We assemble phone housings for a contract manufacturer and fit out its lines. We need a free-standing six-axis glue dispensing workcell that lays a bead round the edge of phone back shells.

1. Shells measure 133.6 × 75.6 × 5 mm and weigh 60 g. They are laid in by hand and not clamped. The bead is about 400 mm long, goes on at 100 mm/s at most and must lie within ±0.3 mm.
2. Output is 400 shells an hour with one operator, who needs 4 s to change a shell. No single fault in loading may stop production; a lower rate will do meanwhile.
3. Loading height is 750 to 950 mm. The shell's far edge lies within 400 mm of the machine's front.
4. Another shell may need a new program and one kind of part of its own, but no other adjustment.
5. The arm carries 7 kg, tool included, on a flange to ISO 9409-1-31.5-4-M5. Its drawings and spares, down to seals and bearings, must be ours for ten years.
6. Glue comes in 6 oz cartridges, 43 × 181 mm, outlet 1/4 NPT, pressed with up to 5 bar. Purging and finding a new needle need no operator.
7. The bay is 1.7 m wide and 1.5 m deep, with plugs and screen in working position. The cell rolls through a 1.2 m door with overhanging items removed, and weighs at most 350 kg.
8. Supply is 220 V, 50 Hz, 2.5 kW, and air at 6 bar.
9. People lean on the operating panel with 300 N and on the keyboard rest with 100 N.
10. The site provides the fence or light curtain, with a two-channel contact that must stop all motion. The tool moves at 500 mm/s at most. Electrics follow IEC 60204-1.
11. We take 60 a year, at a works cost of €38,000 or less.
12. The maker is a machine builder with sheet metal, turning, milling, grinding, welding, printing and wiring. Suppliers offer mouldings, forgings, castings, extrusions, stampings, circuit boards, heat treatment and coating.

---

### Nine seconds for each shell

400 shells an hour leave 9 s each. The bead takes 400 / 100 = 4 s and the 0.6 m between two places 1.2 s at 500 mm/s. I allow 2 s for lifting, ramps and a camera picture, 7.2 s in all. A single place saves the 1.2 s crossing but adds the 4 s change and two 0.7 s strokes: 11.4 s, or 316 an hour. Loading must therefore overlap gluing. Two places share a 14.4 s cycle, which leaves the operator 5.8 s at each.

The load cases are 7 kg on the stretched arm, 300 N on the console's front edge, 100 N on the tray's corner and 5 bar in the cartridge.

### Where arm, shells and glue go

| Choice | Taken | Rejected | Why |
|---|---|---|---|
| Loading | two separate slides, 300 mm stroke | turntable | one fault stops both places |
| Slide drive | servo, ball screw 16 × 10 | air cylinder | end positions reset by hand for another shell |
| Arm | own build | bought arm | drawings and spares not ours |
| Arm's place | rear centre of the deck | left edge | farthest shell corner at 725 mm or more instead of 606 |
| Cartridge | on the elbow | on the tool | 0.46 kg more on the wrist |

The wrist reaches 350 + √(351² + 42²) = 703.5 mm. The elbow-mounted cartridge costs a glue hose that must be purged. The cabinet is 1,000 mm square, its deck 725 mm high.

### What each axis must hold

Link masses are estimates, and the load's centre is taken in the flange's face. J2 carries most with the arm level: 9.81 × (13 × 0.17 + 8 × 0.41 + 5.5 × 0.64 + 1.5 × 0.72 + 7 × 0.785) = 153 N m.

| Axis | Motor, total ratio | Static need, N m | Rated / peak, N m | Speed |
|---|---|---|---|---|
| J1 | 750 W, 100 | none | 168 / 430 | 288°/s |
| J2 | 750 W, 100 | 153 | 168 / 430 | 240°/s |
| J3 | 400 W, 100 | 56 | 87 / 204 | 300°/s |
| J4 | 100 W, 80 | 6 | 16 / 34 | 400°/s |
| J5 | 100 W, 80 | 6 | 15 / 29 | 405°/s |
| J6 | 50 W, 80 | 3.4 at 50 mm off axis | 5.4 / 15 | 600°/s |

All six use strain wave reducers with crossed roller bearings. J1's wide bearing takes 580 N m of tilt, against J2's 430 N m peak. With the arm upright its sideways push at J2, 177 mm above J1's output face, adds to that tilt; the total is to be worked out before release. J2's brake holds 3 × 100 = 300 N m. J1 to J3 have frameless motors inside the links; J4 and J5 use belts, which keep their motors beside the cable way and inside the covers.

At its neck I count only the lower arm's front and rear walls, each 76 × 8 mm and 70 mm apart. The peak moment gives 430,000 / 70 / 608 = 10 N/mm². Stiffness and casting, not strength, set the wall.

### Slides that stop where the program says

At 3,000 rpm the 10 mm lead gives 500 mm/s. The 0.64 N m motor pushes with 0.64 × 2π / 0.01 × 0.9 = 360 N; 5 kg at 5 m/s² needs 25 N. A matched angular contact pair fixes the screw at the motor's end, while the other bearing floats as the screw warms. Rubber buffers meet the saddle 5 mm past each stroke end.

The bearing retainer is 10 mm thick. Two M4 screws at 1.5 N m clamp with 3.75 kN, and an even load round the ring bends the plate across its bore with 1,875 × 13.9 = 26,000 N mm. On the 13 mm of width left there a 6 mm plate would yield, at 334 N/mm²; 10 mm gives 217 mm³ and 120 N/mm².

### A loose shell and a replaceable needle

The nest leaves 0.4 mm of play, so a shell may lie 0.2 mm off centre before any other error. A camera on the head measures it. A station between the slides has a purge well, a parking well and a light-beam needle finder.

At 5 bar the air pushes with π/4 × 40.4² × 0.5 = 641 N. Cup, retainer and cartridge close this force among themselves, so the cup's screws don't carry it.

### Leaning people

At the console's front edge 300 N acts 160 mm out. Pivoting on the rail's lower edge, 40 mm under four M6 screws, it pulls them with 300 × 160 / 40 = 1,200 N in all, which any one of them can bear.

The tray's corner can reach 640 mm from the pole. With an estimated 25 N m of dead weight this makes about 90 N m; on the 35 × 2 mm tube's 1,620 mm³ that is 56 N/mm², and S235 yields at 235.

### Making sixty a year

| Pieces | Material | Process and what it asks |
|---|---|---|
| Base, swing, lower arm, elbow, forearm | A356 | sand cast; 1.3° draft, 2 mm stock |
| Arm covers, duct | PA12 | powder printed, 3 to 4 mm walls |
| Motor housings, shields, shafts | C45 | turned; shafts hardened under the seal and ground |
| Frame | 6063 | sawn slot profile, bolted |
| Slide bases and covers | 6063 | extruded; seats of rails and blocks milled |
| Deck, carriages, blocks, head | 6061 | milled |
| Panels, doors, console, tray | DC01 | laser cut, folded, powder coated |
| Nests | phenolic laminate | milled |

Cost decides the first two rows. From solid, the lower arm alone would start as a 154 × 152 × 501 mm block of 32 kg. Moulds for the different covers would have only 60 sets a year to pay for them; printing needs none.

Reducers, motors, brakes, encoders, guides, screws, valve, camera and controllers are bought.

### Ten lines through a turning arm

Power, encoder, earth, camera and air lines pass J1 in a 22 mm tube inside the motor's 24 mm bore. Those that go on cross J2 and J3 through lined windows in the motor housings and J4 through a 17 mm tube. Each motor has its own plug. Outside, spiral stretches of cable and hose take up the wrist's turns. The arm's cables leave through a notch in a rear door.

### Building and mending it

Frame, feet, electrics, panels and deck come first. Each slide is then built on the deck, and the station after them. The arm grows from its base outward: at J2 and J3 the hub enters its fork with the reducer in place, and the motor follows through the far ear. Belts go on with their motors. Harness and covers follow, then four M12 bolts, head, console, stand and doors. The motors of J2 and J3 come out again by the same way, wave generator included, for new bearings or seals; for J1's the arm must be lifted off the deck.

The links weigh 28 kg, and base and swing another 23, too much to lift by hand. The cartridge's bracket therefore rises 27 mm above the cup and has a 10 mm eye for a shackle. With the lower arm 25° back and the forearm level, the arm hangs upright from it. The bracket's foot pivots on its front edge, 32 mm from the pull and 10 mm from its two M5 screws, so 500 N pulls them with 500 × 32 / 10 = 1,600 N in all, which either can bear. J3's brake holds 1.5 × 100 = 150 N m against 500 × 0.138 = 69 at most.

The brake of J2 or J3 leaves with its motor, and the link could then fall. Before either motor is loosened, a hoist takes the link by the same eye, with the lower arm leaning 30° or more forward and the forearm level.

### Verdict on each need

| Need | Verdict |
|---|---|
| Bead ±0.3 mm | to be tested; the nest alone allows ±0.2 |
| 400 an hour | to be tested; 500 by calculation |
| Fault in loading | missed in part: a jammed slide leaves the other working, but both share a breaker, two contactors, the sensors' fuse and the PLC; before release each slide needs a set of its own, with the glue valve on neither, and a stop circuit that lets one run safely with the other isolated; rail space and cost are to be worked out |
| Loading height, reach | met: 833 mm, 332 mm |
| Another shell | met: nest on four screws and two pins |
| 7 kg, ISO flange | flange met; load to be tested, as J2 has 9 % in hand before the cartridge and the load's overhang, and the centre of 7 kg must stay within 75 mm of J6's axis |
| Own drawings and spares | met for the arm's made pieces; drawings and ten-year supply of bought parts, with the reducers' own seals and bearings, to be agreed with their makers |
| Cartridge, 5 bar | met: the retainer is rated for 7 bar; reloading takes 16 turns |
| Purging, needle finding | met in layout; routine to be tested |
| Bay | met: 1.51 × 1.29 m |
| Door | met: 1.01 m with stand and pendant holder off |
| 350 kg | 250 to 270 kg estimated; to be weighed |
| 2.5 kW | to be measured at full load: by estimate, arm 7, PC and screen 0.5, dispenser 0.1, 24 V supply 0.7 and slides 2.4 A make 10.7 A, or 2.35 kVA at 220 V, only 6 % below the limit |
| Air at 6 bar | met: the air set takes 8 bar and regulates down |
| 300 N, 100 N | console screws and pole met; console sheet to be tested; the tray's corner sags some 3.5 mm, and the links' bending and play in the pivots add to it |
| Guard contact, 500 mm/s, IEC 60204-1 | two-channel input provided; stopping, speed limit and electrics to be tested |
| €38,000 | not costed; castings, printed covers and profile frame serve it, but all pieces and the assembly hours must be priced before release |

Of the arm's axes only J1 has a hard stop; the others rely on controller limits and brakes. A control fault could drive the arm past these, so before release J2 and J3 need hard stops too; the blow at full speed and the lost travel are to be worked out. The model still lacks these stops and the slides' separate electrical sets and stop circuit. The cartridge shortens J3's travel and the head J5's. The screen swivels but doesn't tilt.

design.py (build123d, millimetres) builds the pieces and their assembly, and ends with product, the parts list, where each made piece names the folder of its shop programs. Its other words: bodies: what moves as one, the first standing still; joins: how the copies of a body hold; joints: a tree, each at 0 in the pose drawn; flexible: thin and springy; stops: copies that meet at the end of a range; couples: gears, screws, belts and cables; cables: drawn only; order: each copy with the way it comes from, and how far; show: about six seconds of the product at work; prop: only held or worked on; yearly: how many are made in a year; spec: the ratings, loads, sizes and flows of such a product; drives: what moves each axis; tools: tool points with their payload. Part 1 of 7:

FILE: design.py
"""Six-axis glue dispensing cell with two workpiece shuttles."""

import math
from bisect import bisect
from functools import cache
from itertools import accumulate
from types import SimpleNamespace as Sizes

from build123d import *


# ---------------------------------------------------------------- standard parts
PITCH = {3: 0.5, 4: 0.7, 5: 0.8, 6: 1, 8: 1.25, 10: 1.5, 12: 1.75, 16: 2}
CLEAR = {3: 3.4, 4: 4.5, 5: 5.5, 6: 6.6, 8: 9, 10: 11, 12: 13.5}
SINK = {3: 6.5, 4: 8, 5: 10, 6: 11, 8: 15, 10: 18, 12: 22}  # counterbores and spot faces
CAP_HEAD = {3: (5.5, 2.5), 4: (7, 3), 5: (8.5, 4), 6: (10, 5), 8: (13, 6), 10: (16, 8), 12: (18, 10)}  # ISO 4762: head, key
BUTTON_HEAD = {3: (5.7, 1.65, 2), 4: (7.6, 2.2, 2.5), 5: (9.5, 2.75, 3), 6: (10.5, 3.3, 4), 8: (14, 4.4, 5)}  # ISO 7380: head, height, key
LEAD_IN, PRESS, SHAFT_FIT = 0.5, 0.02, 0.012  # chamfer of seats, and their interference in bores (N7) and on shafts (k5)
SLIDE_FIT = 0.01  # play of a bearing's outer ring that must slide in its seat (H6)
SUPPORT_FLOAT = 0.5  # the far bearing of a fork stays so far off its shoulder, as the reducer alone locates the link
DOWEL_FIT = 0.012  # hardened dowels are ground so much over their size (m6); where nothing else keeps one in, its hole is reamed PRESS under
DOWEL_SLOT, DOWEL_PLAY = 1, 0.02  # the second hole of a pair of dowels is a slot, so much longer and wider than its dowel; a bonded dowel has the same play
ZERO_MARK = (2.5, 1.5)  # drilled witness marks, a pair on each axis, which line up at its zero
STOCK, GATE = 2, (16, 30)  # machining stock and gate of castings
DRAFT = math.tan(math.radians(1.3))  # the castings' sides lean by this

# ---------------------------------------------------------------- arm: axes
ARM_Y = 345
SHOULDER_Z, LOWER_ARM, ELBOW_OFFSET, FOREARM, WRIST = 399, 350, 42, 351, 82
POSE = Sizes(j1=54, j2=34, j3=25, j4=0, j5=31, j6=-36)
RANGES = Sizes(j1=(-170, 170), j2=(-100, 135), j3=(-200, 70), j4=(-270, 270), j5=(-130, 130), j6=(-400, 400))

# Strain wave units, measured down from the output face
GEAR_32 = Sizes(od=138, flange=11, seat=34, body=113, length=50, ring=108, ring_top=5.5, pcd=125, count=8, m=6, out=90, deep=32, bore=26, out_pcd=62, out_count=8, out_m=8, out_thread=14, dowel=6, dowel_r=37, wave=60, shaft=30, nose=6, hub=42, set_screw=(4, 6))
GEAR_J1 = Sizes(**{**vars(GEAR_32), "od": 150, "ring": 128, "pcd": 139, "dowel": 0}, race=110)  # the same gear in a wider bearing, which alone carries the arm
GEAR_25 = Sizes(od=107, flange=8, seat=28, body=86, length=44, ring=82, ring_top=4, pcd=96, count=8, m=5, out=67, deep=26, bore=20, out_pcd=46, out_count=8, out_m=6, out_thread=14, dowel=5, dowel_r=28, wave=48, shaft=25, nose=6, hub=37, set_screw=(4, 6))
GEAR_J4 = Sizes(od=84, flange=6, seat=18, body=64, length=44, ring=64, ring_top=4, pcd=74, count=6, m=4, out=54, deep=16, bore=26, out_pcd=38, out_count=6, out_m=4, out_thread=8, dowel=0, wave=25, hollow=19, end=51, end_d=32, end_pcd=25.5)
GEAR_J5 = Sizes(od=80, flange=9, seat=21, body=56, length=21, ring=66, ring_top=4, pcd=73, count=6, m=3, out=62, deep=10, bore=0, out_pcd=54, out_count=12, out_m=3, out_thread=7, dowel=0, wave=40, shaft=8, end=32.5)
INPUT_BEARING, J5_COVER_T, J5_COVER_SPIGOT = (8, 16, 5), 2.5, 4  # J5's input shaft runs in two of these
GEAR_J6 = Sizes(od=55, flange=16, seat=18, body=36, length=21, ring=55, ring_top=2, pcd=49, count=6, m=3, out=38, deep=10, bore=12, out_pcd=29, out_count=4, out_m=4, out_thread=7, dowel=0, wave=27, shaft=6, hub=11.4, set_screw=(3, 3))
FLATS, HUB_DEPTH = 2, 17  # what a shaft's two flats take off its diameter, and how far it enters a wave generator
HUB_LAND, HUB_LEAD = 6, 1.4  # a hollow shaft and its wave generator are round over this much of that depth; the hub's mouth leads the O-ring in at 20 degrees
HUB_RING = Sizes(cord=1.5, under=2.5, deep=1.15, w=2)  # that O-ring, whose bore is so much under the journal, and its groove: 22 % squeeze, 75 % fill
FLAT_PLAY, HUB_SCREW_Z = 0.1, 2.3  # milled flats take so much more off; a wave generator's set screws lie so far inside the output

# Built-in motors of J1 to J3, measured from the housing's seat toward the reducer; circlip: its groove's diameter, its thickness and its width
LARGE = Sizes(stator=85, stack=23, rotor=59, rotor_bore=51, journal=30, bore=24, bearing=42, sleeve=92, sleeve_l=48, web=11, rim=120, rim_bore=114, rim_l=20, pcd=104, m=5, way=9, brake=76, brake_l=22, brake_pcd=66, brake_m=4, encoder=58, encoder_pcd=50, tip=75, circlip=(29, 1.5, 2.3), support=136, sunk=0, gear=GEAR_32)
MEDIUM = Sizes(stator=70, stack=18, rotor=48, rotor_bore=40, journal=25, bore=19, bearing=37, sleeve=76, sleeve_l=43, web=10, rim=100, rim_bore=96, rim_l=19, pcd=86, m=4, way=9, brake=61, brake_l=19, brake_pcd=53, brake_m=3, encoder=46, encoder_pcd=40, tip=70, circlip=(24.2, 1.2, 1.75), support=116, sunk=15, gear=GEAR_25)  # sunk in its housing, it leaves the harness room under the cover
STACK_Z, WINDING, SHIELD_L, MOTOR_BEARING_W, SUPPORT_W, ENCODER_L = 8.5, 7, 8, 7, 8, 11
SHIELD_T, GEAR_GAP, SPRING_GAP, SHAFT_SEAL, O_RING, SPIGOT_L = 2, 2, 1.5, (7, 4), 2.5, 1  # a shaft seal is 7 wider than its shaft and 4 long
BEARING_SHIM, BEARING_NIP = 0.15, 0.02  # the shim behind the fixed bearing is picked to the measured ring and seat, so much thicker than its gap
LINER_SHORT = 0.5  # degrees that a window's liner leaves at each end to swell into
WINDOW_ANGLE, WINDOW_HALF, EARTH_ANGLE, STANDOFF_ANGLE, PLUG_ANGLE = 270, 30, 110, 70, 180  # harness window, earth lug, clip and plug round a motor
MOTOR_PLUG, HEAD_SINK = (10, 24, 8), 3.2  # a mated pair of plugs, and the depth of an M3 head

# Clips of the harness, before and after each stretch that twists
HARNESS_CLIP = Sizes(bore=18, w=12, t=1.4, reach=17, m=5)
WRIST_CLIP = Sizes(bore=8, w=10, t=1.2, reach=11.5, m=4)
CLIP_STANDOFF, CLIP_SPACER, SWING_CLIP_Z, FORK_CLIP_Z, WRIST_CLIP_AT, LUG_T = 50, 5, 316, 262, (298, 28), 0.8
SWING_BED, SWING_EARTH_X, FOREARM_EARTH_AT, FOREARM_PLUGS_AT = (76, 20), 32, (298, -22), ((288, 0), (302, -3))
BUSH_D, BUSH_L = 9, 24  # lines the way of a sensor's cable

# Housed servos and belts
SERVO_100 = Sizes(frame=40, corner=5, case=52, brake=25, encoder=17, pilot=30, shaft=8, shaft_l=17, pcd=46, m=4, rotor=18, sockets=(-37, -85))
SERVO_50 = Sizes(frame=38, corner=19, case=38, brake=23, encoder=15, pilot=16, shaft=6, shaft_l=25, pcd=27, m=3, rotor=15)
SERVO_200 = Sizes(frame=60, corner=7, case=60, brake=0, encoder=20, pilot=50, shaft=14, shaft_l=30, pcd=70, m=5, rotor=28)
BELT_PITCH, BELT_W, BELT_BACK, PITCH_LINE, DRIVER_TEETH, DRIVEN_TEETH = 3, 6, 1.3, 0.38, 25, 40
J4_CENTRES, J5_CENTRES = 46.7, 99  # belts 3M-192, on 25 and 40 teeth, and 3M-318, on 40 and 40
SERVO_SOCKET = (10, 8, 4)
PULLEY_RIM, PULLEY_PILOT = 36, 3  # the rim of J4's pulley reaches so far over the reducer's input, which centres it

# Base, about its mounting face; the connector box points to +y
FOOT, FOOT_H, FOOT_BOLTS, FOOT_DOWEL_X = 210, 22, 182, 103
BASE_R, BASE_TOP, BASE_WALL = 112.5, 217, 13
BOX_W, BOX_Y, BOX_TOP = 152, 160, 207
J1_FACE, DISH_R, DISH_Z, STOP_R = 222, 101, 190, 88
J1_MOTOR_Z = J1_FACE - 102
STOP_PINS, STOP_PIN_L, STOP_H, STOP_PAD = (10, 8), 30, 12, 16  # in base and swing; they meet through the pad at 172 degrees
STOP_HOLES, STOP_SEAT = tuple(d - PRESS for d in STOP_PINS), STOP_PAD + 2
J1_TUBE, J4_TUBE, TUBE_COLLAR_T = (22, 1, 166, 34), (17, 1, 94, 25), 2  # diameter, wall, length, collar; the collars' thickness
TUBE_SEAT = J1_TUBE[3] + 2
TUBE_CONE = (21, 2)  # J1's tube ends in this diameter over this length, which leads it into the seal's 21.6 lip
PLATE_W, PLATE_Z, PLATE_T, WINDOW_W, WINDOW_Z = 138, (24, 198), 6, 104, (38, 168)
PLATE_SCREWS = [(x, z) for x in (-61, 61) for z in (34, 111, 188)]
SOCKETS = [("Power socket", -28, 70, 32), ("Signal socket", 24, 76, 16), ("Air inlet", 22, 49, 8), ("Air inlet", 41, 49, 8), ("Brake release button", 0, 50, 12), ("User socket", 45, 76, 12)]  # piece, x, z, thread
BOARD_W, BOARD_H, BOARD_T, BOARD_Z, BOARD_HOLES, STANDOFF = 92, 64, 1.6, 131, (84, 56), 8
CELL_Y, CELL_PEGS = 21, (23.25, 6)  # the AA holder of the backup cell
BOARD_PLUGS = {"Controller": (8, -25), "Brake button": (-22, -25), "Base encoder": (23, -13), "Arm encoders": (-12, -13)}

# Swing, about the same origin; x is forward
SWING_R, SWING_Z, SWING_TOP, SWING_FLOOR = 113, 218, 256, 234
EAR_R, EAR_IN, EAR_SEAM, EAR_FLOOR, J2_FACE, HUB_HALF, HUB_R = 82.5, 56, 76, 66, 52, 50, 77
SWING_COVER = [(76, 80, 479), (84, 77, 476), (93, 68, 470), (102, 55, 460), (109, 38, 446), (112, 25, 432)]  # y, half width, top
SWING_SCREW_R = 73.5
SWING_SCREWS = [(SWING_SCREW_R * math.cos(math.radians(a)), SHOULDER_Z + SWING_SCREW_R * math.sin(math.radians(a))) for a in (25, 90, 155)] + [(s * x, z) for s in (-1, 1) for x, z in ((71, 348), (67, 270))]
DUCT_X, DUCT_TOP, DUCT_SCREW_X, HARNESS_Z = 46, 298, 55, 279
MARK_Z, MARK_HOLES, MARK_T, LUG_ANGLE, STUD_ANGLE = 236, 31, 4, 34, -32
COVER_WALL, COVER_SEAT = 3, 4

# Lower arm, about J2; z runs to J3. Rows: z, rear x, front x, half width, fullness
LOWER_ROWS = [(10, -68, 58, 44, 6), (50, -65, 38, 44, 6), (85, -60, 24, 45, 5), (115, -56, 21, 47, 5), (140, -57, 22, 53, 5), (165, -59, 25, 67, 5.5), (192, -61, 30, 85, 6), (222, -64, 46, 97, 7), (255, -67, 64, 100, 7), (295, -70, 75, 100, 7), (345, -74, 74, 100, 7), (424, -74, 74, 100, 7)]
LOWER_END, LOWER_WALL, FORK_R, FORK_IN, FORK_SEAM, FORK_FLOOR, J3_FACE = 74, 8, 158, 57, 76, 67, 54
NECK_SEAM, NECK_Z, FLARE_Z = 38, (112, 138), 206
FORK_SCREW_R = 63.5
FORK_BOSS = 12  # round each screw of a cover; slim, so that the ear's floor feeds it as it freezes
FORK_SCREWS = [(FORK_SCREW_R * math.cos(math.radians(a)), LOWER_ARM + FORK_SCREW_R * math.sin(math.radians(a))) for a in (18, 85, 162)] + [(64, 290), (32, 222), (-59, 288), (-51, 222)]
NECK_SCREWS = [(-35, 124), (0, 124)]

# Elbow housing, about J3; x runs along the forearm. Outline: x, z, radius, share of the edge's rounding
ELBOW_ROUNDS = [(0, 0, 64, 0.25), (116, -92, -72, 0.8), (215, 13, 23, 1), (215, 78, 23, 1), (75, 91, 42, 1), (-58, 106, 30, 1), (-52, 48, 37, 0.7)]
ELBOW_EDGE = [(32, 0), (39, 1.2), (45, 4.5), (49.5, 9.5), (52, 16)]  # y, inset
ELBOW_HALF, ELBOW_WALL, ELBOW_FRONT, LID_Z, LID_X = 52, 7, 195, 78, 105
LID_SCREWS = [(x, s * y) for x, y in ((-70, 32), (4, 42), (64, 42)) for s in (-1, 1)]
CLAMP_HOLES, CLAMP_HOLE = [(68, 0), (-45, 51)], 6.6  # the casting is bolted down through these for milling; they are plugged, and lie behind the fork's ears
J4_FACE, J4_MOTOR_X, J4_BELT_X, J4_BRACKET_T, SHIM_T = 199, 112, 125, 3, 1.2
J4_BRACKET_SCREWS = [(x, y) for x in (82, 96) for y in (-33, 33)]
PAD_X, PAD_W, PAD_Z = (130, 172), 48, 123
CARTRIDGE_Z, CARTRIDGE_X, CARTRIDGE_PLATE, CUP_D, CUP_L, RETAINER_D, RETAINER_L, SPIGOT_D = 165, 134, 8, 60, 48, 52, 176, 24
CUP_FLOOR, CUP_PCD, CUP_BORE, CUP_PITCH, CUP_THREAD = 14, 35, 56, 1.5, 28  # the retainer screws into the cup, M56 x 1.5
CARTRIDGE = Sizes(d=43, bore=40.4, length=168, nose=19, nose_l=13, thread=13.7, thread_l=10)  # the 6 oz (177 ml) dispensing cartridge, 181 long, outlet 1/4 NPT
CAP_PLUG, CAP_RING = 12, 2.65  # the retainer's plug in the cartridge's mouth, and its O-ring
PLUG_FLANGE, PLUG_COLLAR, SWIVEL = 2, (16, 1), (10, 14)  # the plug turns on this collar under the retainer's cap, and on the coupler's shank in it; diameter and length
PAD_SCREWS = [(160, y) for y in (-13, 13)]
LIFT_EYE, LIFT_EDGE = (208, 10), 14  # height and diameter of the arm's lifting eye, clear of the cup, and the metal from its centre to the top

# Forearm, about J4 at the elbow's x = 0
FOREARM_X, FOREARM_HALF, WRIST_EAR_R, WRIST_GAP, FOREARM_SEAM, NOSE_X, NOSE_HOLE = 197, 55, 53, 31, 46, 285, 48
FOREARM_COVER = [(46, 0), (52, 1), (57, 4), (61, 10), (63, 19)]  # y, inset
FOREARM_WALL_X, J5_FACE, J5_MOTOR_Y, J5_BELT_Y = 208, 26, 41, 54.5
FOREARM_SCREWS = [(x, s * z) for x, z in ((207, 47), (284, 47), (381, 35)) for s in (-1, 1)]
J5_PLATE, J5_PLATE_SCREWS = (58, 70, 4), (44, 56)
USER_X, USER_PORTS = 234, ((0, 12), (-18, 8), (18, 8))  # y, thread

# Wrist, about its centre
WRIST_R, WRIST_HALF, NECK_D, NECK_HALF, NECK_X, J6_FACE, J6_BORE = 44, 28, 55, 30, (36, 45), 72, 40
TRUNNION_D, TRUNNION_L, TRUNNION_BEARING, WRIST_WAY = 65, 16, (65, 80, 7), 20
WRIST_SCREW_ANGLES = (60, 90, 120, 240, 270, 300)
J6_DEPTH, J6_GROOVE, J6_GROOVE_Y = 80, 10, -19.5  # the motor's leads go in with it, along this groove
FLANGE_D, FLANGE_PCD, FLANGE_RECESS, FLANGE_PIN = 40, 31.5, (20, 6), 5  # ISO 9409-1-31.5-4-M5
J6_MARK_ANGLE = 70  # J6's zero marks lie between the screws of neck and flange

# Head, about the flange's face; -y is its front
HEAD_X, HEAD_PLATE_Y, HEAD_T, HEAD_LOW = (-49, 31), -88, 10, -115
VALVE_X, VALVE, VALVE_Z, NEEDLE_Z = 6, (40, 44), (-108, -28), -175
CAMERA_AT, CAMERA_ARM_Y, CAMERA_ARM_Z, LIGHT_ARM_Z = (-37, -217), -165, (-54, -12), (-105, -60)
LIGHT_D, LIGHT_BORE, LIGHT_H = 140, 76, 30
LIGHT_SINK = 22
HEAD_TOP_SCREWS, VALVE_SCREW_Z, LIGHT_SCREW_Y = (-30, 18), (-45, -90), (-152, -161)
STAGE_X, STAGE_L, STAGE_Z, STAGE_SCREW_Z, CAMERA_SCREW_Z, CAMERA_Z, CAMERA_W = (-52, -22), 37, (-54, 0), (-36, -47), (-8, -22), (-30, 8), 30
CAMERA_ARM_SCREW_Z, LIGHT_ARM_SCREW_Z, CAMERA_SLOTS = (-22, -44), (-70, -95), (-116, -132, -148)
STAGE_SPLIT, FOCUS, FOCUS_PEG, VALVE_INLET, PILOT_Z, HEAD_CLIP_AT = 17, 6, (-42, -17), (11, 26), -45, (-8, -72)

# ---------------------------------------------------------------- cabinet
CABINET, FRAME_Z, FRAME_H, DECK_T = 1000, 110, 600, 15
MODULE, SLOT, SLOT_LIP, CORE_HOLE = 40, 8.2, 4.3, 6.8  # 40 series profile, slot 8
POST_THREAD, RAIL_THREAD = 17, 20
HALF, FRAME_TOP = CABINET / 2, FRAME_Z + FRAME_H
DECK_Z, SLOT_LINE = FRAME_TOP + DECK_T, HALF - MODULE / 2
SIDE_RAIL_L, FRONT_RAIL_L = CABINET - 2 * MODULE, CABINET - 4 * MODULE
OPENING_Z = (FRAME_Z + 2 * MODULE, FRAME_TOP - 2 * MODULE)
MIDDLE_Z = FRAME_Z + FRAME_H / 2
CROSS_X, BACKING, BACKING_SCREW_X = 140, (230, 12), 60
DECK_RAIL_Y, DECK_CROSS_Y, DECK_REAR_X = 150, (-150, 200, 440), 60
DECK_CABLE_HOLES = [(s * x, y) for s in (-1, 1) for x in (382, 412) for y in (230, 275, 335, 380)]
DECK_RIGHT_WAY, STATION_WAY, DECK_EARTH_AT, RECESS_EARTH_AT = (176, 262), (32, -300), (90, 40), (-395, 300)
DECK_WINDOW = (-432, -440, 50, 34)
FOOT_PLATE, FOOT_AT, FOOT_D, CASTOR_AT, CASTOR_HOLES, CASTOR_WHEEL, CASTOR_TRAIL = (190, 100, 10), 450, 80, (352, 442), (60, 46), 63, 24
SHEET, PANEL_FLANGE, PANEL_SCREW_Y = 1.2, 30, 300
FAN_AT, FAN_HOLE, FAN_SCREWS = (152, 418), 116, 105
RECESS_Y, RECESS_Z, RECESS_DEPTH = (-415, -185), (265, 548), 70
ISOLATOR_AT, AIR_SET_AT, INLET_AT, INLET = (-350, 490), (-305, 390), (410, 272), (48, 86)
RECESS_WAYS, GROMMET_D, GLAND_D = ((-215, 390), (-250, 510)), 16, 20  # for air and for the monitor
GUARD_AT, DOOR_EARTH_X, PANEL_EARTH_AT = (-230, 455), 375, (0, 560)
NOTCH_WAYS = {"motors": (39, 596, 14), "signals": (53, 596, 8), "valve air": (64, 596, 4), "cartridge air": (78, 596, 4), "camera": (64, 608, 5.5), "pendant": (79, 608, 6)}  # x, z, diameter
CLAMP_X, CLAMP_Z, CLAMP_T, CLAMP_SCREWS = (28, 92), (582, 662), 16, 36
PENDANT_AT, PENDANT, PENDANT_SCREW_Y, HOLDER_T = (320, 600), (256, 168, 46), (250, 390), 2
CHEEK_H, CHEEK_LIP = 68, 12  # the holder's sides reach round the bezel, short of the screen
DOOR_GAP, DOOR_DEPTH, DOOR_H = 1.5, 18, 434
DOOR_W, DOOR_Z = FRONT_RAIL_L / 2 - 2 * DOOR_GAP, 409
HINGE_X, HINGE_OUT, HINGE_Z, HINGE_L, HINGE_HOLES = 425, 6, 140, 50, (15, 30)
PULL_X, PULL, PULL_CUT, NOTCH_X, NOTCH = 52, (56, 94), (36, 74), 57, (62, 54)
CATCH_SCREWS = 30
CONSOLE_T, CONSOLE_Z, CONSOLE_FLAT, CONSOLE_DEPTH, CONSOLE_SLOPE = 1.5, (628, 726), 107, 160, 45
CONSOLE_SCREW_X, CONSOLE_WINDOWS, CONSOLE_WAY_X, CONSOLE_WAY_D, CONSOLE_BACK_T = (-390, -60, 60, 390), ((-168, 130), (235, 230), (440, 70)), 235, 16, 2.5
BUTTON_X = {"Black button": (-168, 196), "Green button": (268,), "Red button": (318, 368), "Stop button": (418,)}
BUTTON_HOLE = 22.5  # for 22 mm operators to IEC 60947-5-1

# Electrics
FLOOR_T, FLOOR_SCREW_Y, CLINCH_HOLE, EARTH_AT = 2, (-448, 448), 6.4, (45, 580)
FLOOR_Z = OPENING_Z[0] + FLOOR_T
BACKPLATE_X, BACKPLATE_Y, BACKPLATE_H, BACKPLATE_SCREWS = (20, 420), -40, 425, (60, 220, 380)
DIN_Z, DIN_L, DIN_X, DIN_SCREWS = (535, 415), 370, 220, 340
CASES = {"Arm controller": ((-218, 215), (440, 440, 310)), "Vision PC": ((-320, -240), (200, 230, 80)), "Dispense controller": ((0, -300), (180, 200, 90))}  # place, size
DIN_UNITS = {"Leakage breaker": (0, 375, 36, 85, 70), "Mains filter": (0, 325, 45, 90, 60), "Contactor": (0, 265, 45, 80, 85), "Power supply": (0, 195, 40, 110, 110), "Terminal strip": (0, 100, 110, 50, 45), "Fuse block": (0, 165, 12, 70, 55), "Branch breaker": (0, 229, 18, 85, 70), "PLC": (1, 130, 150, 90, 80), "Guard relay": (1, 222, 23, 100, 110), "Safety relay": (1, 250, 23, 100, 110), "Second contactor": (1, 290, 45, 80, 85), "Solenoid valve": (1, 350, 60, 70, 50), "Drive breaker": (1, 392, 18, 85, 70)}  # rail, x, width, height, depth
DRIVE_X, DRIVE_Z, DRIVE = (140, 300), 280, (40, 140, 130)

# ---------------------------------------------------------------- shuttles, about their middle on the deck
SLIDE_X, STROKE = 262, 300
SLIDE_W, SLIDE_H, SLIDE_SIDE, SLIDE_TOP_W, SLIDE_FLOOR, SLIDE_SEAT = 134, 76, 50, 100, 7, 12
SLIDE_Y, END_T, MOTOR_PLATE_T, MOTOR_COVER_L = (-477, 268), 8, 12, 85
END_SCREWS = [(s * 61.5, z) for s in (-1, 1) for z in (8, 42)]
END_PANEL, END_SINK = (76, 40), 0.6
COVER_SCREWS = [(s * 42, 70.5) for s in (-1, 1)]
REAR_SCREWS = [(s * x, z) for s in (-1, 1) for x, z in ((60, 21), (53, 58))]
REAR_PORT = 4.8  # ISO 273 coarse for M4, as the motor cover's ways are extruded and not drilled
SCREW_Z, SCREW_D, SCREW_LEAD, GUIDE_X, GUIDE_Y, GUIDE_L, GUIDE_PITCH = 39, 16, 10, 39, -60, 460, 60
SADDLE_Y, SADDLE_L, BLOCK_Y, BLOCK_HOLES, WING_X, SADDLE_Z = 85, 130, 33, 26, 65, (40, 60)
NUT_D, NUT_L, NUT_FLANGE, NUT_PCD = 28, 57, (48, 40, 10), 38
BUFFER_L, BUFFER_X, BUFFER_Z, FIXED_L, FLOATING_L, BLOCK_SCREW_X = 22, 36, 50, 30, 14, 50
OVERRUN = 5  # past each end of the stroke, where a limit sensor switches before the buffers meet
FIXED_Y, FLOATING_Y = SADDLE_Y + SADDLE_L / 2 + OVERRUN + BUFFER_L, SADDLE_Y - SADDLE_L / 2 - STROKE - OVERRUN - BUFFER_L
COUPLING_Y, COUPLING_L, RETAINER_HOLES, RETAINER_T, PORT_D, PORT_THREAD = 232, 34, 44, 10, 3.3, 14
THRUST_BEARING, THRUST_PROUD = (12, 28, 8), 0.4  # a matched pair stands so far out of the fixed block, so that the retainer clamps its outer rings
THRUST_SEAT = 2 * THRUST_BEARING[2] - THRUST_PROUD
SLIDE_BOLTS = [(x, y) for x in (-14, 14) for y in (-430, -150, 230)]
LEDGE_X, LEDGE_H, RAIL_W, BLOCK_W, SEAT_STOCK = 28, 2, 15, 112, 0.5  # the seats are milled into the extruded ledges, and leave a datum shoulder for each rail
SLIDE_DOWEL_Y, BLOCK_DOWEL_X, PLATE_DOWELS = (-400, 160), 38, [(-48, 6), (48, 6)]
SENSOR_Y, SENSOR_X, SENSOR_WAY = (-276, -16, 136), -10, (-42, 19)  # front limit, home, rear limit
GLAND_Y, GLAND_Z = (312, 345), 40
CARRIAGE, CARRIAGE_Y, CARRIAGE_Z = (180, 440, 10), 30, 79
WING_SCREW_Y, SPARE_HOLES = (59, 111), [(s * WING_X, y) for s in (-1, 1) for y in (217, 167, 5)] + [(0, 135), (0, 61)]
FIXTURE, FIXTURE_AT, FIXTURE_POCKET, FIXTURE_SCREWS, FIXTURE_DOWELS = (110, 160, 22), (30, -97), (76, 134, 8), (94, 120), 124
FINGER_SLOT, POCKET_LEAD = (40, 15), (1.15, 2)  # the slot runs under the workpiece, and the rim leads it in at 30 degrees

# ---------------------------------------------------------------- station and monitor stand
STATION_W, STATION_Y, STATION_H, STATION_T, STATION_SCREW_X = 180, (-385, -220), 84, 12, 65
CUP_BLOCK, CUP_BLOCK_AT, CUP_X, CUP_BLOCK_SCREWS = (150, 50, 26), (-2, -352), (-50, 50), (-18, 18)
NEEDLE_SENSOR, NEEDLE_SENSOR_AT, NEEDLE_SENSOR_SCREWS = (76, 80, 42), (32, -270), 58
POLE_AT, POLE_D, POLE_Z, POLE_BRACKET, POLE_BRACKET_Z, POLE_SCREW_Y = (529, -379), 35, (650, 1112), (56, 84), (636, 708), 31
POLE_WALL = 2
POLE_WAY, POLE_WAY_Z, POLE_GROMMET = 20, 960, (15, 25, 2)  # the monitor's cables go down inside the pole, where no link or tray reaches them; the grommet's bore, flange and its thickness
SCREEN_CABLE, TIE_X, TIE, TIE_HEAD = 6, 115, (4.8, 1.3), (7.9, 8, 5.6)  # a cable tie holds them under the monitor's inner link
COLLAR_D, COLLAR_H, COLLAR_REACH, COLLAR_Z = 52, 25, 48, (730, 988)
LINK_L, LINK_BOSS, LINK_H, LINK_BEAM, WASHER_T = 160, 40, 26, 18, 1
TRAY_ARM, MONITOR_ARM = (-5, -62), (34, -52)  # directions of each arm's two links
STAND_RANGES = {"tray": ([-9.6, 126.3], [-9.7, 194.3], [-188.5, 123.9]), "monitor": ([-90.5, 128.3], [-19.8, 187.4], [-22, 143.1])}  # each pivot swings until something meets
TRAY, TRAY_AT, TRAY_T, TRAY_LIP, TRAY_HUB, TRAY_SCREWS = (455, 172), (782, -455), 2, 14, (130, 80, 12), (110, 60)
KEYBOARD, KEYBOARD_X, KEYS, MOUSE_X = (300, 140), -65, (15, 6, 19), 148
MONITOR, MONITOR_Z, MONITOR_DEPTH, VESA, VESA_Z, MOUNT_REACH, MOUNT_T = (368, 308), 1092, 58, 75, 56, 44, 4
MONITOR_BACK = (170, 160, 6)
PIVOT_BUSH, LINK_GRIP = (16, 18, 24, 1), 19  # bore, outside, flange and its thickness; what a link leaves under the flange
DISC_SPRING = (8.2, 23, 0.8, 1.1)  # bore, outside, thickness, fitted height
PIVOT_PINS = {"Link": 45, "Hub": 32, "End": 30}  # lengths
PIVOT_HOLE = PIVOT_BUSH[0] - PRESS  # grips its pin with 4 kN or more (the tray's hub with 1.8), against the disc spring's 600 N
PIVOT_CAP = (38, 7)


# ================================================================ features
X, Y, Z = Vector(1, 0, 0), Vector(0, 1, 0), Vector(0, 0, 1)
ORIGIN, CUT, KEEP = Location(), Mode.SUBTRACT, Mode.INTERSECT


def facing(point, way, across=None):
    """A place at point whose z looks along way."""
    return Plane(point, x_dir=across or (Y if abs(Vector(way).X) > 0.9 else X), z_dir=way).location


def circle_of(pcd, angles, at=ORIGIN):
    """Places on a bolt circle: at the given angles, or so many evenly."""
    angles = [360 * k / angles for k in range(angles)] if isinstance(angles, int) else angles
    return [at * Rot(0, 0, a) * Pos(pcd / 2, 0, 0) for a in angles]


def grid_of(w, h, at=ORIGIN):
    return [at * Pos(x, y, 0) for x in sorted({-w / 2, w / 2}) for y in sorted({-h / 2, h / 2})]


def raised(places, z):
    return [p * Pos(0, 0, z) for p in places]


def turned_over(places, z=0):
    return [p * Pos(0, 0, z) * Rot(180, 0, 0) for p in places]


def block(x, y, z, mode=Mode.ADD):
    """A box; each size is (from, to), or a width about the origin."""
    spans = [sorted(s) if isinstance(s, tuple) else (-s / 2, s / 2) for s in (x, y, z)]
    with Locations(tuple(a for a, b in spans)):
        Box(*(b - a for a, b in spans), align=Align.MIN, mode=mode)


def rod(d, z0, z1, at=ORIGIN, mode=Mode.ADD):
    """A cylinder along z of one place, or of each of a list."""
    with Locations(*raised(at if isinstance(at, list) else [at], (z0 + z1) / 2)):
        Cylinder(d / 2, abs(z1 - z0), mode=mode)


def holes(places, d, depth):
    rod(d, 0, -depth, places, CUT)


def tapped(places, m, depth):
    """Blind threads, with the drilled run-out below them."""
    holes(places, m, depth)
    holes(places, round(m - PITCH[m], 1), depth + 3 * PITCH[m])


def counterbored(places, m, through, sink):
    holes(places, CLEAR[m], through)
    holes(places, SINK[m], sink)


def lathe(points, at=ORIGIN, mode=Mode.ADD):
    """Revolves an outline of (diameter, z) about z of a place."""
    outline = Face(Wire.make_polygon([(d / 2, 0, z) for d, z in points]))
    add(Solid.revolve(outline, 360, Axis.Z).moved(at), mode=mode)


def seat(d, depth, at=ORIGIN):
    """A bore with its lead-in."""
    lathe([(0, 0), (d + 2 * LEAD_IN, 0), (d, -LEAD_IN), (d, -depth), (0, -depth)], at, CUT)


def slab(w, h, r, z0, z1, at=ORIGIN, mode=Mode.ADD):
    """A rectangle with round corners, extruded."""
    with BuildSketch(Plane(at).offset(min(z0, z1))) as outline:
        RectangleRounded(w, h, r)
    extrude(outline.sketch, abs(z1 - z0), mode=mode)


def prism(points, z0, z1, at=ORIGIN, r=0, mode=Mode.ADD):
    """A polygon with corners of radius r, extruded."""
    with BuildSketch(Plane(at).offset(min(z0, z1))) as outline:
        Polygon(*points, align=None)
        if r:
            fillet(outline.vertices(), r)
    extrude(outline.sketch, abs(z1 - z0), dir=Plane(at).z_dir, mode=mode)


def two_flats(d, z0, z1, mode=Mode.ADD, play=0):
    """A shaft end or hub bore with two flats."""
    with BuildSketch(Plane.XY.offset(min(z0, z1))) as outline:
        Circle(d / 2)
        Rectangle(d + 2, d - FLATS + play, mode=KEEP)
    extrude(outline.sketch, abs(z1 - z0), mode=mode)


def hexagon(across, z0, z1, mode=Mode.ADD):
    with BuildSketch(Plane.XY.offset(z0)) as outline:
        RegularPolygon(across / 2, 6, major_radius=False)
    extrude(outline.sketch, z1 - z0, mode=mode)


def o_ring(bore, cord):
    with BuildPart() as ring:
        Torus((bore + cord) / 2, cord / 2)
    return ring.part


def arc_slot(r, half, width):
    """A curved slot about the harness's side of a motor."""
    with BuildSketch() as slot:
        SlotArc(Edge.make_circle(r, start_angle=WINDOW_ANGLE - half, end_angle=WINDOW_ANGLE + half), width)
    return slot.sketch


def dowel_slot(d, at):
    """It lies along x of its place, toward the other dowel, and so only stops the turn."""
    with BuildSketch() as slot:
        SlotOverall(d + DOWEL_SLOT, d + DOWEL_PLAY)
    return slot.sketch.moved(at)


def dowel_holes(places, d, length):
    """A reamed hole and a slot, along z of two places."""
    rod(d, 0, length, places[0], CUT)
    extrude(dowel_slot(d, places[1]), length, dir=Plane(places[1]).z_dir, mode=CUT)


def zero_marks(*places):
    rod(ZERO_MARK[0], -ZERO_MARK[1], 2, list(places), CUT)


def mirrored(points):
    """The right half of an outline, closed by its left half."""
    return points + [(-x, y) for x, y in points[::-1] if x]


SIDE_VIEW = Plane.XZ.location  # sketches in x and z; its own z runs to -y
END_VIEW = Plane.YZ.location  # sketches in y and z; its own z runs to +x


def rounds_outline(rounds, y):
    """Arcs and tangents, anticlockwise round circles (x, z, r) at height y; a negative r is a hollow."""
    pairs = list(zip(rounds, rounds[1:] + rounds[:1]))
    normals = [math.atan2(b[1] - a[1], b[0] - a[0]) - math.acos((a[2] - b[2]) / math.dist(a[:2], b[:2])) for a, b in pairs]
    point = lambda c, t: Vector(c[0] + c[2] * math.cos(t), y, c[1] + c[2] * math.sin(t))
    edges = []
    for k, (a, b) in enumerate(pairs):
        start, end = normals[k - 1], normals[k]
        sweep = (end - start) % math.tau if a[2] > 0 else -((start - end) % math.tau)
        edges += [Edge.make_three_point_arc(point(a, start), point(a, start + sweep / 2), point(a, end)), Edge.make_line(point(a, end), point(b, end))]
    return Wire(edges)


def loft_across(levels):
    """A solid through outlines at levels (y, circles)."""
    return Solid.make_loft([rounds_outline(rounds, y) for y, rounds in levels], ruled=len(levels) == 2)


def drafted(rounds, y0, y1):
    """An outline that narrows from the parting at y = 0."""
    return loft_across([(y, [(x, z, r - DRAFT * abs(y)) for x, z, r in rounds]) for y in (y0, y1)])


def both_sides(*solids):
    return [*solids, *(s.mirror(Plane.XZ) for s in solids)]


def link_section(z, x0, x1, half, fullness):
    """The lower arm's outline across z: a superellipse that leans in from its parting."""
    middle, reach, lean, edges = (x0 + x1) / 2, (x1 - x0) / 2, min(DRAFT * half, 0.3 * (x1 - x0)), []
    for side in (half, -half):
        turns = [k * math.pi / 400 for k in range(401)]
        rise = [math.sin(t) ** (2 / fullness) if 0 < k < 400 else 0 for k, t in enumerate(turns)]
        fine = [Vector(middle + (reach - lean * r) * math.copysign(abs(math.cos(t)) ** (2 / fullness), math.cos(t)), side * r, z) for t, r in zip(turns, rise)]
        run = [0, *accumulate((b - a).length for a, b in zip(fine, fine[1:]))]
        spots = [(bisect(run, s := run[-1] * k / 14) - 1, s) for k in range(1, 14)]
        points = [fine[0], *(fine[i] + (fine[i + 1] - fine[i]) * ((s - run[i]) / (run[i + 1] - run[i])) for i, s in spots), fine[-1]]
        ways = [Vector(-lean, way * side, 0).normalized() * (run[-1] / 14) for way in (1, -1)]
        edges.append(Edge.make_spline(points, ways, parameters=list(range(15)), scale=False))
    return Wire(edges)


def even_rows(rows, count=36):
    """Rows at even steps, on curves that never overshoot the given ones."""
    steps = [math.hypot(b[0] - a[0], max(abs(v - u) for u, v in zip(a[1:4], b[1:4]))) for a, b in zip(rows, rows[1:])]
    rates = [[(v - u) / h for u, v in zip(a, b)] for a, b, h in zip(rows, rows[1:], steps)]
    slopes = [rates[0], *([2 * p * q / (p + q) if p * q > 0 else 0 for p, q in zip(a, b)] for a, b in zip(rates, rates[1:])), rates[-1]]
    for i in range(count):
        s, k = i * sum(steps) / (count - 1), 0
        while k < len(steps) - 1 and s > steps[k]:
            s, k = s - steps[k], k + 1
        t, h = s / steps[k], steps[k]
        yield [(1 + 2 * t) * (1 - t) ** 2 * a + t * (1 - t) ** 2 * h * p + t * t * (3 - 2 * t) * b + t * t * (t - 1) * h * q for a, b, p, q in zip(rows[k], rows[k + 1], slopes[k], slopes[k + 1])]


# ================================================================ arm: where the drives sit in their links
DIAGONALS = (45, 135, 225, 315)
J1_GEAR, J1_MOTOR = Pos(0, 0, J1_FACE), Pos(0, 0, J1_MOTOR_Z)
J2_GEAR, J2_MOTOR = facing((0, J2_FACE, 0), Y), facing((0, -HUB_HALF, 0), Y)
J3_GEAR, J3_MOTOR = facing((0, J3_FACE, 0), Y), facing((0, -ELBOW_HALF, 0), Y)
J4_GEAR, J4_MOTOR = facing((J4_FACE, 0, 0), X), facing((J4_MOTOR_X, 0, ELBOW_OFFSET + J4_CENTRES), X)
J5_GEAR, J5_MOTOR = facing((0, J5_FACE, 0), -Y) * Rot(0, 0, 30), facing((FOREARM - J5_CENTRES, J5_MOTOR_Y, 0), Y)
J6_GEAR, J6_MOTOR = facing((J6_FACE, 0, 0), X), facing((NECK_X[1] - 2, 0, 0), X)
AT_J2, AT_J3, AT_J4, AT_J5 = Pos(0, 0, SHOULDER_Z), Pos(0, 0, LOWER_ARM), Pos(0, 0, ELBOW_OFFSET), Pos(FOREARM, 0, 0)


def gear_flange(g, at=ORIGIN):
    """The flange's screws, on its seat."""
    return circle_of(g.pcd, g.count, at * Pos(0, 0, -g.seat) * Rot(0, 0, 180 / g.count))


def gear_output(g, at=ORIGIN):
    return circle_of(g.out_pcd, g.out_count, at)


def gear_dowels(g, at=ORIGIN):
    return circle_of(2 * g.dowel_r, 2, at * Rot(0, 0, 180 / g.out_count))


def motor_screws(m, at=ORIGIN):
    """The housing's screws, on its seat, looking away from the reducer."""
    return turned_over(circle_of(m.pcd, DIAGONALS, at))


def motor_window(m, more=0, short=0):
    """The harness passes a motor's flange here, with its plugs."""
    return arc_slot(m.pcd / 2, WINDOW_HALF - short, m.way + 0.5 + more)


def motor_notch(m):
    """The same way in the casting; it opens into the pilot bore, so that the motor goes in with its leads."""
    return arc_slot(m.pcd / 2 - 1, WINDOW_HALF - 3, m.way + 5)


def motor_plug(m):
    return turned_over(circle_of(m.pcd - 6, [PLUG_ANGLE]), -m.web)[0]


def motor_earth(m):
    return turned_over(circle_of(m.pcd, [EARTH_ANGLE]), -m.web)[0] * Rot(0, 0, 12)


def clip_at(loop, clip, out, across):
    """The screw of a clip whose loop stands on a point."""
    return facing(loop, out, across) * Pos(-clip.reach, 0, 0)


def clip_loop(clip, at):
    return (at * Pos(clip.reach, 0, clip.t + clip.bore / 2)).position


def on_side(points, y):
    """Places on a face that looks outward at y."""
    return [facing((x, y, z), Y * math.copysign(1, y)) for x, z in points]


def gear_pocket(g, at, mouth, thread):
    """Machining for a reducer: room for the flange, the pilot bore and the threads."""
    rod(g.od + 2, -g.seat, mouth, at, CUT)
    seat(g.body, g.length - g.seat + 3, at * Pos(0, 0, -g.seat))
    tapped(gear_flange(g, at), g.m, thread)


def motor_pocket(m, at, wall):
    """Machining for a built-in motor: the pilot bore, the threads and the harness's notch."""
    seat(m.sleeve, wall + 1, at * Rot(180, 0, 0))
    holes(motor_screws(m, at), m.m, wall + 1)
    extrude(motor_notch(m).moved(at), wall + 1, dir=Plane(at).z_dir, mode=CUT)


def cored_hole(m, at):
    """The cast hole of the far ear, with its draft."""
    lathe([(0, 0), (m.support - 12, 0), (m.support - 9, -40), (0, -40)], at, CUT)


def support_pocket(m, at, seam, inner):
    """The far ear's seat, in which the bearing's outer ring floats."""
    face = at * Rot(180, 0, 0)
    seat(m.support + SLIDE_FIT, seam - m.rim_l + SUPPORT_W + SUPPORT_FLOAT, face * Pos(0, 0, seam))
    rod(m.support - 6, inner, seam, face, CUT)


# ================================================================ arm: base
BASE_STOP = facing((0, -STOP_R, SWING_Z - 15), Z)
FOOT_BOLT_PLACES = grid_of(FOOT_BOLTS, FOOT_BOLTS)
FOOT_DOWELS = grid_of(2 * FOOT_DOWEL_X, 0)
SEAL_J1, SEAL_SQUEEZE = (194, 206, 5), 0.6
CLIP_FOOT = turned_over(circle_of(LARGE.pcd, [STANDOFF_ANGLE]), -LARGE.web)[0]
BASE_CLIP = facing((J1_MOTOR * CLIP_FOOT * Pos(0, 0, CLIP_STANDOFF)).position, -Z, -X)


def tapered(w, y, z0, z1, r):
    """A block with round corners and draft, standing on z0."""
    lean = 2 * DRAFT * (z1 - z0)
    levels = [Wire(RectangleRounded(w - less, y[1] - y[0] - less, r - less / 2, mode=Mode.PRIVATE).wire().edges()).moved(Pos(0, sum(y) / 2, z)) for z, less in ((z0, 0), (z1, lean))]
    return Solid.make_loft(levels, ruled=True)


@cache
def base_skin():
    low, top = -STOCK, BASE_TOP + STOCK
    foot, box = tapered(FOOT, (-FOOT / 2, FOOT / 2), low, FOOT_H + STOCK, 12), tapered(BOX_W + 4, (40, BOX_Y + 6), low, BOX_TOP, 14)
    stop = tapered(24, (-STOP_R - 20, 12 - STOP_R), DISH_Z - 2, BASE_STOP.position.Z + STOCK, 11)
    with BuildPart() as skin:
        add([foot, box])
        lathe([(0, low), (2 * (BASE_R + DRAFT * BASE_TOP), low), (2 * BASE_R, top), (0, top)])
        lathe([(0, top), (2 * DISH_R, top), (2 * DISH_R - 2, DISH_Z + 2), (2 * DISH_R - 6, DISH_Z), (0, DISH_Z)], mode=CUT)
        add(stop)
    return skin.part


@cache
def base_room():
    """The inside, round the boss that carries reducer and motor."""
    r, roof, z = BASE_R - BASE_WALL, DISH_Z - 15, J1_MOTOR_Z
    box = tapered(BOX_W - 2 * BASE_WALL, (60, BOX_Y - 10), 12, BOX_TOP - 12, 12)
    with BuildPart() as room:
        add(box)
        rod(2 * BASE_R, roof - 2, BOX_TOP, mode=CUT)
        lathe([(0, -10), (184, -10), (184, 12), (2 * r + 8, 22), (2 * r + 2, roof - 8), (2 * r - 14, roof), (150, roof), (136, roof - 14), (132, z - STOCK), (88, z - STOCK), (88, z + 12), (108, z + 12), (115, z + 20), (115, z + 42), (109, z + 48), (109, DISH_Z + 8), (0, DISH_Z + 8)])
    return room.part


@cache
def base_casting():
    skin, room = base_skin(), base_room()
    with BuildPart() as casting:
        add(skin)
        add(room, mode=CUT)
    return casting.part


def make_base():
    casting = base_casting()
    with BuildPart() as base:
        add(casting)
        block(400, 400, (-9, 0), CUT)
        block(400, 400, (BASE_TOP, BASE_TOP + 9), CUT)
        rod(SEAL_J1[1], BASE_TOP, BASE_TOP - SEAL_J1[2] + 1, mode=CUT)
        rod(GEAR_J1.od + 2, J1_FACE - GEAR_J1.seat, BASE_TOP, mode=CUT)
        gear_pocket(GEAR_J1, J1_GEAR, 0, 11)
        rod(140, J1_MOTOR_Z - 5, J1_MOTOR_Z, mode=CUT)
        motor_pocket(LARGE, J1_MOTOR, 20)
        rod(STOP_SEAT, 0, 6, BASE_STOP, CUT)
        holes([BASE_STOP], STOP_HOLES[0], STOP_PIN_L - STOP_H)
        zero_marks(Rot(0, 0, LUG_ANGLE - 90) * facing((BASE_R, 0, BASE_TOP - 7), X))
        rod(SINK[12], FOOT_H, FOOT_H + 6, FOOT_BOLT_PLACES, CUT)
        rod(CLEAR[12], 0, FOOT_H, FOOT_BOLT_PLACES, CUT)
        dowel_holes(FOOT_DOWELS, 8, 10)
        block(200, (BOX_Y, BOX_Y + 20), (-9, 220), CUT)
        slab(WINDOW_W, WINDOW_Z[1] - WINDOW_Z[0], 10, -16, 0, facing((0, BOX_Y, sum(WINDOW_Z) / 2), Y), CUT)
        tapped(on_side(PLATE_SCREWS, BOX_Y), 4, 7)
    return base.part


BOARD_AT = facing((0, BOX_Y - STANDOFF, BOARD_Z), -Y)
BOARD_SCREWS = grid_of(*BOARD_HOLES, BOARD_AT)

def make_connector_plate():
    with BuildPart() as plate:
        slab(PLATE_W, PLATE_Z[1] - PLATE_Z[0], 8, 0, PLATE_T, facing((0, BOX_Y, sum(PLATE_Z) / 2), Y))
        holes(on_side(PLATE_SCREWS, BOX_Y + PLATE_T), CLEAR[4], PLATE_T)
        for piece, x, z, thread in SOCKETS:
            holes(on_side([(x, z)], BOX_Y + PLATE_T), thread + 0.5 * (piece == "Power socket"), PLATE_T)
        holes(raised(BOARD_SCREWS, -STANDOFF), 3, PLATE_T)
    return plate.part


def make_measuring_board():
    with BuildPart() as board:
        block(BOARD_W, BOARD_H, (0, BOARD_T))
        rod(3.2, 0, BOARD_T, grid_of(*BOARD_HOLES), CUT)
        rod(2.6, 0, BOARD_T, [Pos(s * CELL_PEGS[0], CELL_Y - s * CELL_PEGS[1]) for s in (-1, 1)], CUT)
    return board.part


def make_cable_tube(d, wall, length, collar, tip=None):
    """Its collar is bonded flat on the link, which keeps it square. tip: the diameter and length of a cone at its free end."""
    end = [(d, tip[1] - length), (tip[0], -length)] if tip else [(d, -length)]
    with BuildPart() as tube:
        lathe([(d - 2 * wall, 0), (collar, 0), (collar, -TUBE_COLLAR_T), (d, -TUBE_COLLAR_T), *end, (d - 2 * wall, -length)])
    return tube.part


def make_j1_cable_tube():
    """The reducer's seal runs on it at 5.5 m/s: it is hardened to 50 HRC, and plunge-ground to Ra 0.4."""
    return make_cable_tube(*J1_TUBE, TUBE_CONE)


# ================================================================ arm: swing
EAR_ROUNDS = [(57, 252, 20), (0, SHOULDER_Z, EAR_R), (-57, 252, 20)]
SWING_STOP = facing((-STOP_R, 0, SWING_Z), -Z)
MARK_PLATE_AT = facing((0, -SWING_R + 3, MARK_Z), -Y)
LUG_AT, STUD_AT = (Rot(0, 0, a) * facing((SWING_R, 0, MARK_Z - 6), X) for a in (LUG_ANGLE, STUD_ANGLE))
DUCT_SCREWS = grid_of(2 * DUCT_SCREW_X, 0, Pos(0, 0, SWING_TOP))
SWING_BED_AT = facing((0, -EAR_FLOOR, SWING_CLIP_Z), -Y)
SWING_CLIP, SWING_EARTH = clip_at(SWING_BED_AT.position, HARNESS_CLIP, -Y, X), SWING_BED_AT * Pos(SWING_EARTH_X, 0, 0) * Rot(0, 0, 90)


@cache
def swing_disc():
    profile = [(130, 219.5, 6), (130, 221, 6), (60, 236, 22.5), (-130, 249.5, 9), (-130, 217.5, 4)]
    with BuildPart() as disc:
        add(both_sides(drafted(profile, 0, SWING_R + 1)))
        lathe([(0, 200), (2 * SWING_R, 200), (2 * SWING_R, SWING_TOP - 6), (2 * SWING_R - 6, SWING_TOP - 1), (2 * SWING_R - 24, SWING_TOP + 4), (0, SWING_TOP + 4)], mode=KEEP)
    return disc.part


@cache
def swing_casting():
    disc, inside = swing_disc(), [(47, 280, 16), (0, SHOULDER_Z, EAR_R - 16), (-47, 280, 16)]
    with BuildPart() as under:  # ring pocket below the floor
        lathe([(110, 205), (188, 205), (186, 232), (156, 245), (120, 245), (112, 240)])
        rod(30, -30, 20, SWING_STOP, CUT)
    with BuildPart() as casting:
        add(disc)
        add(both_sides(drafted(EAR_ROUNDS, EAR_IN, EAR_SEAM + STOCK)))
        add(both_sides(loft_across([(EAR_FLOOR + STOCK, inside), (EAR_SEAM + 4, [(x, z, r + 1.5) for x, z, r in inside])])), mode=CUT)
        lathe([(0, -STOCK), (96, -STOCK), (104, 5), (0, 5)], AT_J2 * J2_GEAR)
        cored_hole(LARGE, AT_J2 * J2_MOTOR)
        add(under.part, mode=CUT)
        lathe([(0, SWING_FLOOR + STOCK), (80, SWING_FLOOR + STOCK), (84, SWING_FLOOR + 6), (86, SWING_TOP + 6), (0, SWING_TOP + 6)], mode=CUT)
    return casting.part


def make_swing():
    casting, gear = swing_casting(), AT_J2 * J2_GEAR
    with BuildPart() as swing:
        add(casting)
        block(300, 300, (200, SWING_Z), CUT)
        seat(GEAR_J1.out, J1_FACE - SWING_Z, facing((0, 0, SWING_Z), -Z))
        rod(J1_TUBE[0] + 0.1, J1_FACE, SWING_TOP, mode=CUT)
        rod(TUBE_SEAT, SWING_FLOOR, SWING_TOP, mode=CUT)
        rod(CLEAR[8], 0, 20, gear_output(GEAR_J1, J1_GEAR), CUT)
        rod(18, SWING_FLOOR - J1_FACE, 20, gear_output(GEAR_J1, J1_GEAR), CUT)
        holes([SWING_STOP], STOP_HOLES[1], STOP_PIN_L - STOP_H)
        zero_marks(facing((1.5 - EAR_R, EAR_IN + 5, SHOULDER_Z), -X))
        for side in (-1, 1):
            block(200, (side * EAR_SEAM, side * 90), (SWING_TOP + 1, 500), CUT)
            tapped(on_side(SWING_SCREWS, side * EAR_SEAM), 4, 10)
        rod(110, -5, 0, gear, CUT)
        rod(90, EAR_FLOOR - J2_FACE, 20, gear, CUT)
        rod(CLEAR[8], 0, 20, gear_output(GEAR_32, gear), CUT)
        dowel_holes(gear_dowels(GEAR_32, gear), GEAR_32.dowel, 20)
        support_pocket(LARGE, AT_J2 * J2_MOTOR, EAR_SEAM - HUB_HALF, 0)
        rod(28, 0, 20, facing((0, -EAR_IN + 1, HARNESS_Z), -Y), CUT)
        slab(*SWING_BED, 8.5, 0, 3, SWING_BED_AT, CUT)
        holes([SWING_CLIP], 5, EAR_FLOOR - EAR_IN)
        holes([SWING_EARTH], 4, EAR_FLOOR - EAR_IN)
        tapped(raised(DUCT_SCREWS, 3), 4, 12)
        block(80, (-SWING_R - 1, -SWING_R + 3), (200, 270), CUT)
        tapped(grid_of(MARK_HOLES, 0, MARK_PLATE_AT), 5, 7)
        tapped([LUG_AT, STUD_AT], 6, 10)
    return swing.part


def screw_bosses(places, m):
    rod(SINK[m] + 5, 0, 60, places, CUT)


def screw_recesses(places, m):
    rod(CLEAR[m], 0, COVER_SEAT, places, CUT)
    rod(SINK[m], COVER_SEAT, 70, places, CUT)


def make_swing_cover():
    def shape(wall):
        low = SWING_TOP + 3 + wall + 8
        levels = [(y - wall * k / 5 - (k == 0 and wall > 0), w - wall, top - wall) for k, (y, w, top) in enumerate(SWING_COVER)]
        return loft_across([(y, [(0.94 * w - 8, low, 8), (0, top - w, w), (8 - 0.94 * w, low, 8)]) for y, w, top in levels])

    screws = on_side(SWING_SCREWS, EAR_SEAM)
    with BuildPart() as room:
        add(shape(COVER_WALL + 1))
        screw_bosses(raised(screws, -2), 4)
    with BuildPart() as cover:
        add(shape(0))
        add(room.part, mode=CUT)
        screw_recesses(screws, 4)
    return cover.part


def make_harness_duct():
    """Closes the swing's floor and leads the harness to the right ear."""
    low = SWING_TOP + 2.6
    with BuildPart() as duct:
        block(2 * DUCT_X, 2 * EAR_IN - 1, (low, DUCT_TOP))
        fillet(duct.edges().filter_by(Axis.Y).group_by(Axis.Z)[-1], 22)
        offset(amount=-COVER_WALL, openings=duct.faces().sort_by(Axis.Z)[0])
        for side in (-1, 1):
            block((side * (DUCT_X - 1), side * (DUCT_SCREW_X + 6)), 14, (low, low + 3))
        rod(CLEAR[4], 0, 9, DUCT_SCREWS, CUT)
        rod(28, 0, 6, facing((0, -EAR_IN, HARNESS_Z), Y), CUT)
    return duct.part


def make_mark_plate():
    with BuildPart() as plate:
        slab(54, 20, 4, 0, MARK_T)
        rod(CLEAR[5], 0, MARK_T, grid_of(MARK_HOLES, 0), CUT)
    return plate.part


def make_zero_lug():
    """Carries J1's zero mark; its back lies on the swing's rim."""
    with BuildPart() as lug:
        block(26, 22, (-0.7, 21))
        fillet(lug.edges().filter_by(Axis.Y).group_by(Axis.Z)[-1], 6)
        rod(2 * SWING_R, -20, 20, facing((0, 0, -SWING_R), Y), CUT)
        rod(CLEAR[6], -1, 21, mode=CUT)
        rod(13, 10.4, 21, mode=CUT)
        block(1.2, (-12, -8), (20, 22), CUT)
    return lug.part


# ================================================================ arm: lower arm
@cache
def lower_skin(wall=0):
    rows = LOWER_ROWS
    slope = lambda k, i: (rows[min(k + 1, len(rows) - 1)][i] - rows[max(k - 1, 0)][i]) / (rows[min(k + 1, len(rows) - 1)][0] - rows[max(k - 1, 0)][0])
    inner = [(z, x0 + wall * math.hypot(1, slope(k, 1)), x1 - wall * math.hypot(1, slope(k, 2)), half - wall * math.hypot(1, slope(k, 3)), n) for k, (z, x0, x1, half, n) in enumerate(rows)]
    top, x0, x1, half, n = inner[-1]
    depth = LOWER_END - wall
    barrel = [(top - wall - depth * (1 - math.sqrt(1 - f * f)), x0 * f, x1 * f, half * (1 - 0.45 * (1 - f) ** 3), n) for f in (1, 0.99, 0.97, 0.93, 0.87, 0.8, 0.7, 0.6, 0.5, 0.4, 0.3, 0.2, 0.12)]
    return Solid.make_loft([link_section(*row) for row in even_rows(inner[:-2] + barrel)])


# What lies beyond the seam of a cover, in y and z: on the casting with its stock, and on the cover
CAST_SEAM = [(NECK_SEAM + STOCK, NECK_Z[0] - 1), (130, NECK_Z[0] - 3), (130, 450), (FORK_SEAM + STOCK, 450), (FORK_SEAM + STOCK, FLARE_Z + 3), (NECK_SEAM + STOCK, NECK_Z[1] + 2)]
COVER_SEAM = [(NECK_SEAM, NECK_Z[0] + 0.5), (130, NECK_Z[0] + 0.5), (130, 450), (FORK_SEAM, 450), (FORK_SEAM, FLARE_Z - 3), (NECK_SEAM + 1, NECK_Z[1] - 2), (NECK_SEAM, NECK_Z[1] - 2)]


@cache
def lower_outside():
    """Hub and trunk without the covers, with stock on the seams."""
    skin = lower_skin()
    with BuildPart() as body:
        add(skin)
        for side in (-1, 1):
            prism([(side * y, z) for y, z in CAST_SEAM], -100, 100, END_VIEW, mode=CUT)
        wide = HUB_HALF + STOCK
        lathe([(0, -wide), (2 * HUB_R - 6, -wide), (2 * HUB_R - 2.5, 3 - wide), (2 * HUB_R, 0), (2 * HUB_R - 2.5, wide - 3), (2 * HUB_R - 6, wide), (0, wide)], facing((0, 0, 0), Y))
    return body.part


@cache
def lower_casting(wall=LOWER_WALL):
    outside, inner, fork = lower_outside(), lower_skin(wall), AT_J3 * facing((0, 0, 0), Y)
    with BuildPart() as room:
        add(inner)
        block(200, 2 * FORK_FLOOR + 2, (LOWER_ARM - FORK_R - 9, 450), CUT)
        rod(2 * HUB_R - 24, -60, 60, facing((0, 0, 0), Y), CUT)
        block(200, (-1, 60), (0, HUB_R + 6), CUT)
        block(200, (-30, -60), (0, HUB_R + 6), CUT)
        for side in (-1, 1):
            rod(FORK_BOSS, -14, 9, on_side(FORK_SCREWS, side * FORK_SEAM), CUT)
            block(200, (side * (NECK_SEAM - 13), side * 60), (NECK_Z[0] - 6, NECK_Z[1] - 7), CUT)  # bar for the neck's screws
    with BuildPart() as casting:
        add(outside)
        add(room.part, mode=CUT)
        lathe([(0, -60), (88, -60), (88, -38), (126, -38), (136, -32), (136, -2), (130, 2), (109, 2), (109, 20), (136, 20), (137, 60), (0, 60)], facing((0, 0, 0), Y), CUT)
        rod(2 * FORK_R, -FORK_IN, FORK_IN, fork, CUT)
        block((-100, 0), 2 * FORK_IN, (LOWER_ARM - FORK_R, LOWER_ARM), CUT)
        lathe([(0, -STOCK), (72, -STOCK), (80, 4), (0, 4)], AT_J3 * J3_GEAR)
        cored_hole(MEDIUM, AT_J3 * J3_MOTOR)
    return casting.part


FORK_CLIP = clip_at((0, 1 - FORK_FLOOR, FORK_CLIP_Z), HARNESS_CLIP, -Y, X)
